**Slatted wooden display crate**

**Who needs it and why**
- Shops that show fruit, bread, bottles or gifts on counters and shelves; homes that store dry goods.
- It is filled from above, carried by one person with both hands, and set down on a counter.

**Size and mass**
- No more than 480 mm long, 340 mm deep and 200 mm high, to suit our customers' shelves.
- At least 15 litres to the rim.
- No more than 1.4 kg empty.

**Load and handling**
- Carries 10 kg of goods daily; survives 20 kg without damage.
- The floor sags no more than 3 mm under 10 kg spread evenly, and stays clear of the counter, which may be damp.
- Each hand hold takes four bare fingers, together 85 mm across and 20 mm thick.

**Goods and looks**
- Goods are seen and aired through the long sides.
- Anything 30 mm across or larger stays in.
- All four sides look as if built from narrow boards.
- The factory sands and scorches each finished crate by hand; this work is priced separately.

**Environment**
- Dry rooms all year. The wood's moisture content moves between 8% and 12%; the crate must neither split nor come loose.

**Volume, cost and maker**
- 20,000 a year, in batches.
- Factory cost of €8 at most, before the hand finish.
- Made by a woodware factory. It can make simple jigs for this product, but no costly special tooling.
- Its benches can't be filled with crates waiting in clamps for glue to dry.

# The design

**How big, and how thin**

The brief gives me a box of 480 x 340 x 200 mm and asks for only 15 litres, so I needn't fill it. The mass limit says I shouldn't. With 7 mm pine and a 4 mm plywood floor, a crate of the full size has about 27% more pine than one of 420 x 300 x 180 mm, and a third more floor. It comes to about 1.45 kg, over the limit. The smaller crate holds 392 x 272 x 168 mm inside, or 17.9 litres.

Its pine is 1.69 litres at 0.51 kg/litre, or 0.86 kg. The floor is 0.44 litres at about 0.62 kg/litre, or 0.27 kg. With nails that makes about 1.15 kg. The same crate in 10 mm boards weighs about 1.5 kg, so I plane all the pine to 7 mm. One thickness also saves set-ups, which the €8 needs.

**Sides that show, ends that lift**

Each long side has four slats, 36 mm wide, with three gaps of 12 mm. Three rows of the same strip would leave gaps of 36 mm, and goods of 30 mm would fall out.

For the ends I first consider loose boards as well. Six boards of 30 mm suit the look, but a finger hole 24 mm high leaves only 3 mm of its board above and below. So each end is one panel of edge-glued pine, grain level, with five vee grooves outside at a 30 mm pitch. They are 1.2 mm deep and make it read as six boards.

The hand slot is 92 x 24 mm, which leaves 3.5 mm beside the fingers and 2 mm above and below them. It sits midway between the top two vees, with 33 mm of wood above it. At 20 kg of goods each hand takes 21.2 x 9.81 / 2 = 104 N. If all of that presses at mid-slot, the bar sees 104 x 92 / 4 = 2,390 N·mm on a section modulus of about 1,240 mm³, or 1.9 MPa along the grain. That is little for pine. The slot has round ends, because a square corner could start a split, and its edges are eased by 1 mm for bare fingers.

**A floor that pulls on no nail**

A floor nailed on from below is the cheapest to fit, but whenever the crate is lifted, the goods then pull the nails along their length. I set the floor in grooves in all four walls instead. Its underside is 8 mm above the counter.

It spans the short way, 272 mm between the bottom slats, with its face grain in that direction. Taken as simply supported, with a stiffness of 6,000 MPa, 4 mm plywood sags 5 x 100 x 272³ / (384 x 6,000 x 2,123) = 2.1 mm under 10 kg. Plywood of 3 mm would sag 4.9 mm. Spanning the long way, the 4 mm sheet would sag nearly 9 mm. At 20 kg the bending stress is 6,800 / 1,061 = 6.4 MPa, against roughly 40 MPa for plywood.

The floor enters each wall by 3 mm, in grooves 3.5 mm deep, so it never holds the slats off the panels. In the bottom slats the groove is 4.3 mm wide, with a 0.5 mm chamfer at its mouth, and the floor is glued there. In the panels it is 6 mm wide and dry, with 1 mm free above and below the floor.

Each bottom slat is then a beam on edge. At 20 kg it carries 100 N over 392 mm, which gives about 3.5 MPa at the grooved section.

**Corners without clamps**

Comb joints would be strong and neat, but they need accurate cutting at every slat end, and clamps. I lap the slats over the panels' ends and drive two brads, 1.2 x 25 mm, through each slat end. They hold at once.

These brads run into the panel's end grain, where they resist shear well and a straight pull badly. So each corner gets a post of two upright pine battens outside, where they take no room from the goods. The narrow one, 21 mm, is glued and pinned across all four slats. It hides the brad heads and shares the load between the rows. The wide one, 27 mm, covers the edge of the narrow one and the slats' ends, and laps 13 mm onto the panel. Its pins stand square to the brads, so a pull that would draw the brads loads the pins in shear. The pins are 0.8 x 12 mm: they go 5 mm into the second piece, which in a slat or panel stops them 2 mm short of the far face.

**Letting the panels move**

Between 8% and 12% moisture, pine moves about 1.1% across the grain. That is 2 mm over a panel's 180 mm, while the upright battens keep their length. If I glue the panel over its whole height, it may split. So only the second slat from the bottom is glued to it, and the wide battens are pinned to it dry. Built at 10%, the panel moves 87 x 0.55% = 0.5 mm each way at the top brad, and the thin brads bend. At the floor groove, 38 mm below the glued slat, it moves about 0.2 mm each way, within the 1 mm of play.

**Making and assembling**

At 20,000 a year this is still sawn and routed work. Slats and battens are ripped, planed and crosscut, so they have one section and square ends. The bottom slats' groove runs right through, so the moulder cuts it in the same pass as the planing; the wide battens cover its open ends. The panels are crosscut from edge-glued board and routed on each face. The floor is sawn square from stock plywood, and a hot iron brands its underside, only skin deep, with DO NOT STAND and a crossed-out foot; the brand isn't in the model yet. Brads and pins are bought in strips for air nailers, one size to a gun: 32 brads and 44 pins a crate.

Both panels stand on end in a jig whose stops space the slats. The first side's four slats are laid across and nailed. The work is turned over, and the floor, with its brand towards the crate's underside, drops down the panels' dry grooves into the glued groove below. The second side goes on and is nailed. Then come the narrow battens, and last the wide ones, each glued and pinned. Nothing waits in a clamp. All pieces stay bare for the glue, and the sanding and scorching follow on the whole crate, except for the floor's underside, where they would blur the brand.

**Check against the brief**

- **Size:** met, 420 x 300 x 180 mm over the posts.
- **Capacity:** met, 17.9 litres.
- **Mass:** met, about 1.15 kg of the 1.4 kg allowed.
- **Floor:** not shown. The 2.1 mm under 10 kg is the sag at first; plywood's usual creep factor of 1.8 for lasting loads in dry rooms makes it 3.7 mm, against the 3 mm allowed. Before release I need a sheet proven stiffer than 7,500 MPa, or a thicker one. Clear of the counter: met, by over 4 mm.
- **Hand holds:** met, 92 x 24 mm for fingers of 85 x 20 mm.
- **Goods of 30 mm stay in:** met; the gaps are 12 mm and the hand slots 24 mm high.
- **Seen, aired and boarded:** met, by the gaps and the vees.
- **10 kg daily, 20 kg without damage:** to be tested. At 20 kg each corner takes 50 N, or 25 N a brad if the bottom slat's two brads carry it alone. The place I watch is the 3.5 mm of slat behind the floor groove. The glued floor tries to bend it across the grain, where pine has a strength of only 2 to 3 MPa. If the slat couldn't twist, it would see 200 x 272 / 12 / (398 x 3.5² / 6) = 5.6 MPa and split. It does twist, so the true stress must be worked out first; if that is too high, the bottom slats must be thicker.
- **A year's moisture:** to be tested.
- **Simple jigs, no crates in clamps:** met; a nailing jig spaces the slats, and the nails hold the crate while its glue dries.
- **€8:** not costed; the factory must price the crate before release. One board thickness, plain square ends, a moulded groove and nailed corners serve it; 76 nails a crate and the branding of the floor work against it.

Some weak spots stay open. The brads pass only 3.5 mm from the slats' ends and may split them; a 7 mm panel leaves no more room, and the batten glued across should hold a split shut. First samples must show it; if they split, the slats need pilot holes or thinner brads. The glue between the second slat and the panel bonds end grain, so I count on it for location more than for strength. And the upturned crate is no step: with a person of 80 kg at mid-floor, the plywood sees about 785 x 272 / 4 / 1,061 = 50 MPa, so it can break and cause a fall. That is why the floor's underside is branded with a warning not to stand on it, which adds one operation to the factory cost. The brand lasts as long as the floor, but it makes the floor no stronger. A 6 mm floor in wider grooves would cut the stress to 22 MPa, for 0.14 kg more. The buyer must be asked whether to have it or rely on the warning.

design.py (build123d, millimetres) builds the pieces and their assembly, and ends with product, the parts list, where each made piece names the folder of its shop programs. Its other words: joins: how the copies of a body hold; order: each copy with the way it comes from, and how far; carries: the load of its use; yearly: how many are made in a year; spec: the ratings, loads, sizes and flows of such a product.

FILE: design.py
"""Slatted pine crate with two hand slots and four outside corner posts."""
from build123d import *


LENGTH, WIDTH, HEIGHT = 420, 300, 180  # over the posts
BOARD_T = 7  # all pine is planed to one thickness
EDGE_R = 1  # long edges and hand slot; the sanded sawn ends are drawn square
WIDE_W, NARROW_W = 27, 21  # the two battens of a post
SLAT_W, SLAT_ROWS = 36, 4  # knot-free strips
SLOT_L, SLOT_W = 92, 24  # hand slot
VEE_COUNT, VEE_DEPTH = 5, 1.2  # right-angled grooves that imitate boards

FLOOR_T = 4  # its face grain runs from slat to slat
FLOOR_Z = 8  # its underside
GROOVE_DEPTH = 3.5  # for the floor, in all four walls
END_GAP = 0.5  # the floor's edges stop short, so that the slats always bed down
FIT, LEAD_IN = 0.3, 0.5  # glue room and chamfer of the bottom slats' groove
FLOAT = 1  # above and below the floor in the panels' groove, so that they can swell and shrink

BRAD_D, BRAD_HEAD, BRAD_L = 1.2, 2, 25  # 18 gauge, shot with the chisel point across the slat's grain
BRAD_MARGIN = 9  # from a slat's edges, clear of vees and pins
BRAD_LOWEST = 18  # clear of the floor's grooves
PIN_D, PIN_HEAD, PIN_L = 0.8, 1.2, 12  # 21 gauge
PIN_INSET = 4  # from a batten's free edge
PIN_MARGIN = 5  # from a slat's edge, above and below each gap
SEAM_PIN_SPAN = 120  # two pins hold a post's seam while its glue sets
GLUED_ROW = 1  # the slats next above the bottom ones, the only wood glued to the panels

BODY_L, BODY_W = LENGTH - 2 * BOARD_T, WIDTH - 2 * BOARD_T  # over the walls
INSIDE_L, INSIDE_W = BODY_L - 2 * BOARD_T, BODY_W - 2 * BOARD_T
SLAT_L, PANEL_L = BODY_L, INSIDE_W  # the slats lap over the panels' ends
SLAT_PITCH = (HEIGHT - SLAT_W) / (SLAT_ROWS - 1)
SLAT_ZS = [row * SLAT_PITCH for row in range(SLAT_ROWS)]
VEE_PITCH = HEIGHT / (VEE_COUNT + 1)
SLOT_RISE = HEIGHT - 1.5 * VEE_PITCH  # midway between the top two vees
GROOVE_RISE = FLOOR_Z + FLOOR_T / 2
SLAT_GROOVE_W, PANEL_GROOVE_W = FLOOR_T + FIT, FLOOR_T + 2 * FLOAT
FLOOR_L = INSIDE_L + 2 * (GROOVE_DEPTH - END_GAP)
FLOOR_W = INSIDE_W + 2 * (GROOVE_DEPTH - END_GAP)
BRAD_ZS = [max(z + rise, BRAD_LOWEST) for z in SLAT_ZS for rise in (BRAD_MARGIN, SLAT_W - BRAD_MARGIN)]
SLAT_PIN_ZS = [z + rise for z in SLAT_ZS[:-1] for rise in (SLAT_W - PIN_MARGIN, SLAT_PITCH + PIN_MARGIN)]
PANEL_PIN_ZS = [z + SLAT_W / 2 for z in SLAT_ZS[1:]]  # between the brads and square to them

SIDES = (-1, 1)
CORNERS = [(sx, sy) for sx in SIDES for sy in SIDES]
ON_EDGE = (Align.CENTER, Align.MIN)


# Panels and slats lie flat: grain along x, lower edge at y = 0, outer face at z = 0.
def make_end_panel():
    """Edge-glued boards, with a hand slot, vees outside, and a groove for the floor inside."""
    with BuildPart() as panel:
        with BuildSketch():
            Rectangle(PANEL_L, HEIGHT, align=ON_EDGE)
            with Locations((0, SLOT_RISE)):
                SlotOverall(SLOT_L, SLOT_W, mode=Mode.SUBTRACT)
        extrude(amount=BOARD_T)
        fillet(panel.edges().filter_by(Axis.X), EDGE_R)  # rim, base, and all round the slot
        with BuildSketch(Plane.YZ), Locations((HEIGHT / 2, 0)):
            with GridLocations(VEE_PITCH, 0, VEE_COUNT, 1):
                RegularPolygon(VEE_DEPTH, 4)
        extrude(amount=PANEL_L / 2, both=True, mode=Mode.SUBTRACT)
        with BuildSketch(Plane.XY.offset(BOARD_T)), Locations((0, GROOVE_RISE)):
            Rectangle(PANEL_L, PANEL_GROOVE_W)
        extrude(amount=-GROOVE_DEPTH, mode=Mode.SUBTRACT)
    return panel.part


def make_slat():
    with BuildPart() as slat:
        with BuildSketch(Plane.YZ):
            RectangleRounded(SLAT_W, BOARD_T, EDGE_R, align=Align.MIN)
        extrude(amount=SLAT_L / 2, both=True)
    return slat.part


def make_bottom_slat():
    with BuildPart() as slat:
        add(make_slat())
        with BuildSketch(Plane.XY.offset(BOARD_T)), Locations((0, GROOVE_RISE)):
            Rectangle(SLAT_L, SLAT_GROOVE_W)
        extrude(amount=-GROOVE_DEPTH, mode=Mode.SUBTRACT)
        chamfer(slat.edges().sort_by_distance((0, GROOVE_RISE, BOARD_T))[:2], LEAD_IN)  # the groove's mouth
    return slat.part


def make_floor():
    with BuildPart() as floor:
        with BuildSketch():
            Rectangle(FLOOR_L, FLOOR_W)
        extrude(amount=FLOOR_T)
    return floor.part


def batten(width):
    with BuildPart() as strip:
        with BuildSketch():
            RectangleRounded(width, BOARD_T, EDGE_R)
        extrude(amount=HEIGHT)
    return strip.part


def make_wide_batten():
    return batten(WIDE_W)


def make_narrow_batten():
    return batten(NARROW_W)


def nail(d, head, length):
    """The head's top is at z = 0, and the point is down."""
    with BuildPart() as wire:
        with BuildSketch(Plane.XZ):
            Polygon((0, 0), (0, -length), (d / 2, d - length), (d / 2, -d / 2), (head / 2, -d / 2), (head / 2, 0), align=None)
        revolve(axis=Axis.Z)
    return wire.part


def make_slat_brad():
    return nail(BRAD_D, BRAD_HEAD, BRAD_L)


def make_batten_pin():
    return nail(PIN_D, PIN_HEAD, PIN_L)


def from_ends(x, y, heights):
    """Places of nails that are driven in from the ends: the left corners, then the right."""
    return [Pos(sx * x, sy * y, z) * Rot(Y=90 * sx) for sx, sy in CORNERS for z in heights]


def from_sides(x, y, heights):
    """Places of nails that are driven in from the long sides: the front corners, then the back."""
    return [Pos(sx * x, sy * y, z) * Rot(X=-90 * sy) for sy, sx in CORNERS for z in heights]


if __name__ == "__main__":
    panel, slat, bottom_slat, floor = make_end_panel(), make_slat(), make_bottom_slat(), make_floor()
    wide, narrow = make_wide_batten(), make_narrow_batten()
    brad, pin = make_slat_brad(), make_batten_pin()

    ends = [Rot(Z=turn) * Pos(0, BODY_L / 2) * Rot(X=90) for turn in (90, -90)]  # left, right
    sides = [Rot(Z=turn) * Pos(0, BODY_W / 2) * Rot(X=90) for turn in (180, 0)]  # front, back
    wide_x, wide_y = (LENGTH - BOARD_T) / 2, (WIDTH - WIDE_W) / 2
    narrow_x, narrow_y = (BODY_L - NARROW_W) / 2, (WIDTH - BOARD_T) / 2
    brads = from_sides((BODY_L - BOARD_T) / 2, BODY_W / 2, BRAD_ZS)
    slat_pins = from_sides(BODY_L / 2 - NARROW_W + PIN_INSET, WIDTH / 2, SLAT_PIN_ZS)
    panel_pins = from_ends(LENGTH / 2, WIDTH / 2 - WIDE_W + PIN_INSET, PANEL_PIN_ZS)
    seam_pins = from_ends(LENGTH / 2, narrow_y, [(HEIGHT + k * SEAM_PIN_SPAN) / 2 for k in SIDES])

    assembly = Compound(children=[
        *[end * panel for end in ends],  # End panel
        *[side * bottom_slat for side in sides],  # Bottom slat
        *[Pos(Z=z) * side * slat for side in sides for z in SLAT_ZS[1:]],  # Slat
        Pos(Z=FLOOR_Z) * floor,  # Floor-1
        *[Pos(sx * narrow_x, sy * narrow_y) * narrow for sx, sy in CORNERS],  # Narrow batten
        *[Pos(sx * wide_x, sy * wide_y) * Rot(Z=90) * wide for sx, sy in CORNERS],  # Wide batten
        *[place * brad for place in brads],  # Slat brad
        *[place * pin for place in slat_pins + panel_pins + seam_pins],  # Batten pin
    ])


def copies(name, first, last, step=1):
    return [f"{name}-{n}" for n in range(first, last + 1, step)]


def put(names, way, travel=30):
    return {"put": names, "from": way, "travel": travel}


LEFT, RIGHT, FRONT, BACK = [-1, 0, 0], [1, 0, 0], [0, -1, 0], [0, 1, 0]
PANELS, BOTTOM_SLATS = copies("End panel", 1, 2), copies("Bottom slat", 1, 2)
SLATS = {-1: ["Bottom slat-1", *copies("Slat", 1, 3)], 1: ["Bottom slat-2", *copies("Slat", 4, 6)]}

product = {
    "name": "Slatted pine crate",
    "yearly": 20000,
    "pieces": {
        # The pieces stay bare for the glue; the sanding, scorching and brushing of the whole crate are left off
        "End panel": {"folder": "end_panel", "material": "pine", "finish": "pine"},  # edge-glued boards as one piece
        "Slat": {"folder": "slat", "material": "pine", "finish": "pine"},
        "Bottom slat": {"folder": "bottom_slat", "material": "pine", "finish": "pine"},
        "Wide batten": {"folder": "wide_batten", "material": "pine", "finish": "pine"},
        "Narrow batten": {"folder": "narrow_batten", "material": "pine", "finish": "pine"},
        "Floor": {"folder": "floor", "material": "plywood", "finish": "plywood"},  # the warning branded on its underside is left off
        # Strip nails for air nailers: flat-sided and sunk a little, but drawn round and flush
        "Slat brad": {"bought": f"brad nail {BRAD_D} x {BRAD_L}", "material": "steel", "finish": "zinc steel"},
        "Batten pin": {"bought": f"pin nail {PIN_D} x {PIN_L}", "material": "steel", "finish": "zinc steel"},
    },
    # Floor, slats and posts are glued into one cradle; the narrow battens bind the slats' ends round the brads.
    # The posts cross the panels' grain, so a panel is glued over one slat's width only. Above and below that
    # the thin nails bend as it moves, by under 0.5 each way if it is built at 10 % moisture
    "joins": [
        *[[SLATS[sy][GLUED_ROW], end, "glue"] for sy in SIDES for end in PANELS],
        *[["Floor-1", strip, "glue"] for strip in BOTTOM_SLATS],
        *[[f"Narrow batten-{n}", strip, "glue"] for n, (_, sy) in enumerate(CORNERS, 1) for strip in SLATS[sy]],
        *[[f"Wide batten-{n}", f"Narrow batten-{n}", "glue"] for n in range(1, 5)],
    ],
    "order": [
        {"put": PANELS},  # on end in a nailing jig, whose stops space the slats that are laid across them
        put(SLATS[-1], FRONT),
        put(copies("Slat brad", 1, 16), FRONT),
        put(["Floor-1"], BACK, WIDTH),  # the work is turned over, and the floor drops down the panels' dry grooves
        put(SLATS[1], BACK),
        put(copies("Slat brad", 17, 32), BACK),
        put(copies("Narrow batten", 1, 3, 2), FRONT),
        put(copies("Batten pin", 1, 12), FRONT),
        put(copies("Narrow batten", 2, 4, 2), BACK),
        put(copies("Batten pin", 13, 24), BACK),
        put(copies("Wide batten", 1, 2), LEFT),
        put(copies("Batten pin", 25, 30) + copies("Batten pin", 37, 40), LEFT),
        put(copies("Wide batten", 3, 4), RIGHT),
        put(copies("Batten pin", 31, 36) + copies("Batten pin", 41, 44), RIGHT),
    ],
    "carries": [{"on": ["Floor-1"], "newtons": 100}],  # 10 kg of goods
    "spec": {
        "size": [LENGTH, WIDTH, HEIGHT],
        "grams": 1200,
        "loads": [{"on": "Floor-1", "newtons": 200, "way": [0, 0, -1]}],  # proof load of 20 kg
    },
}
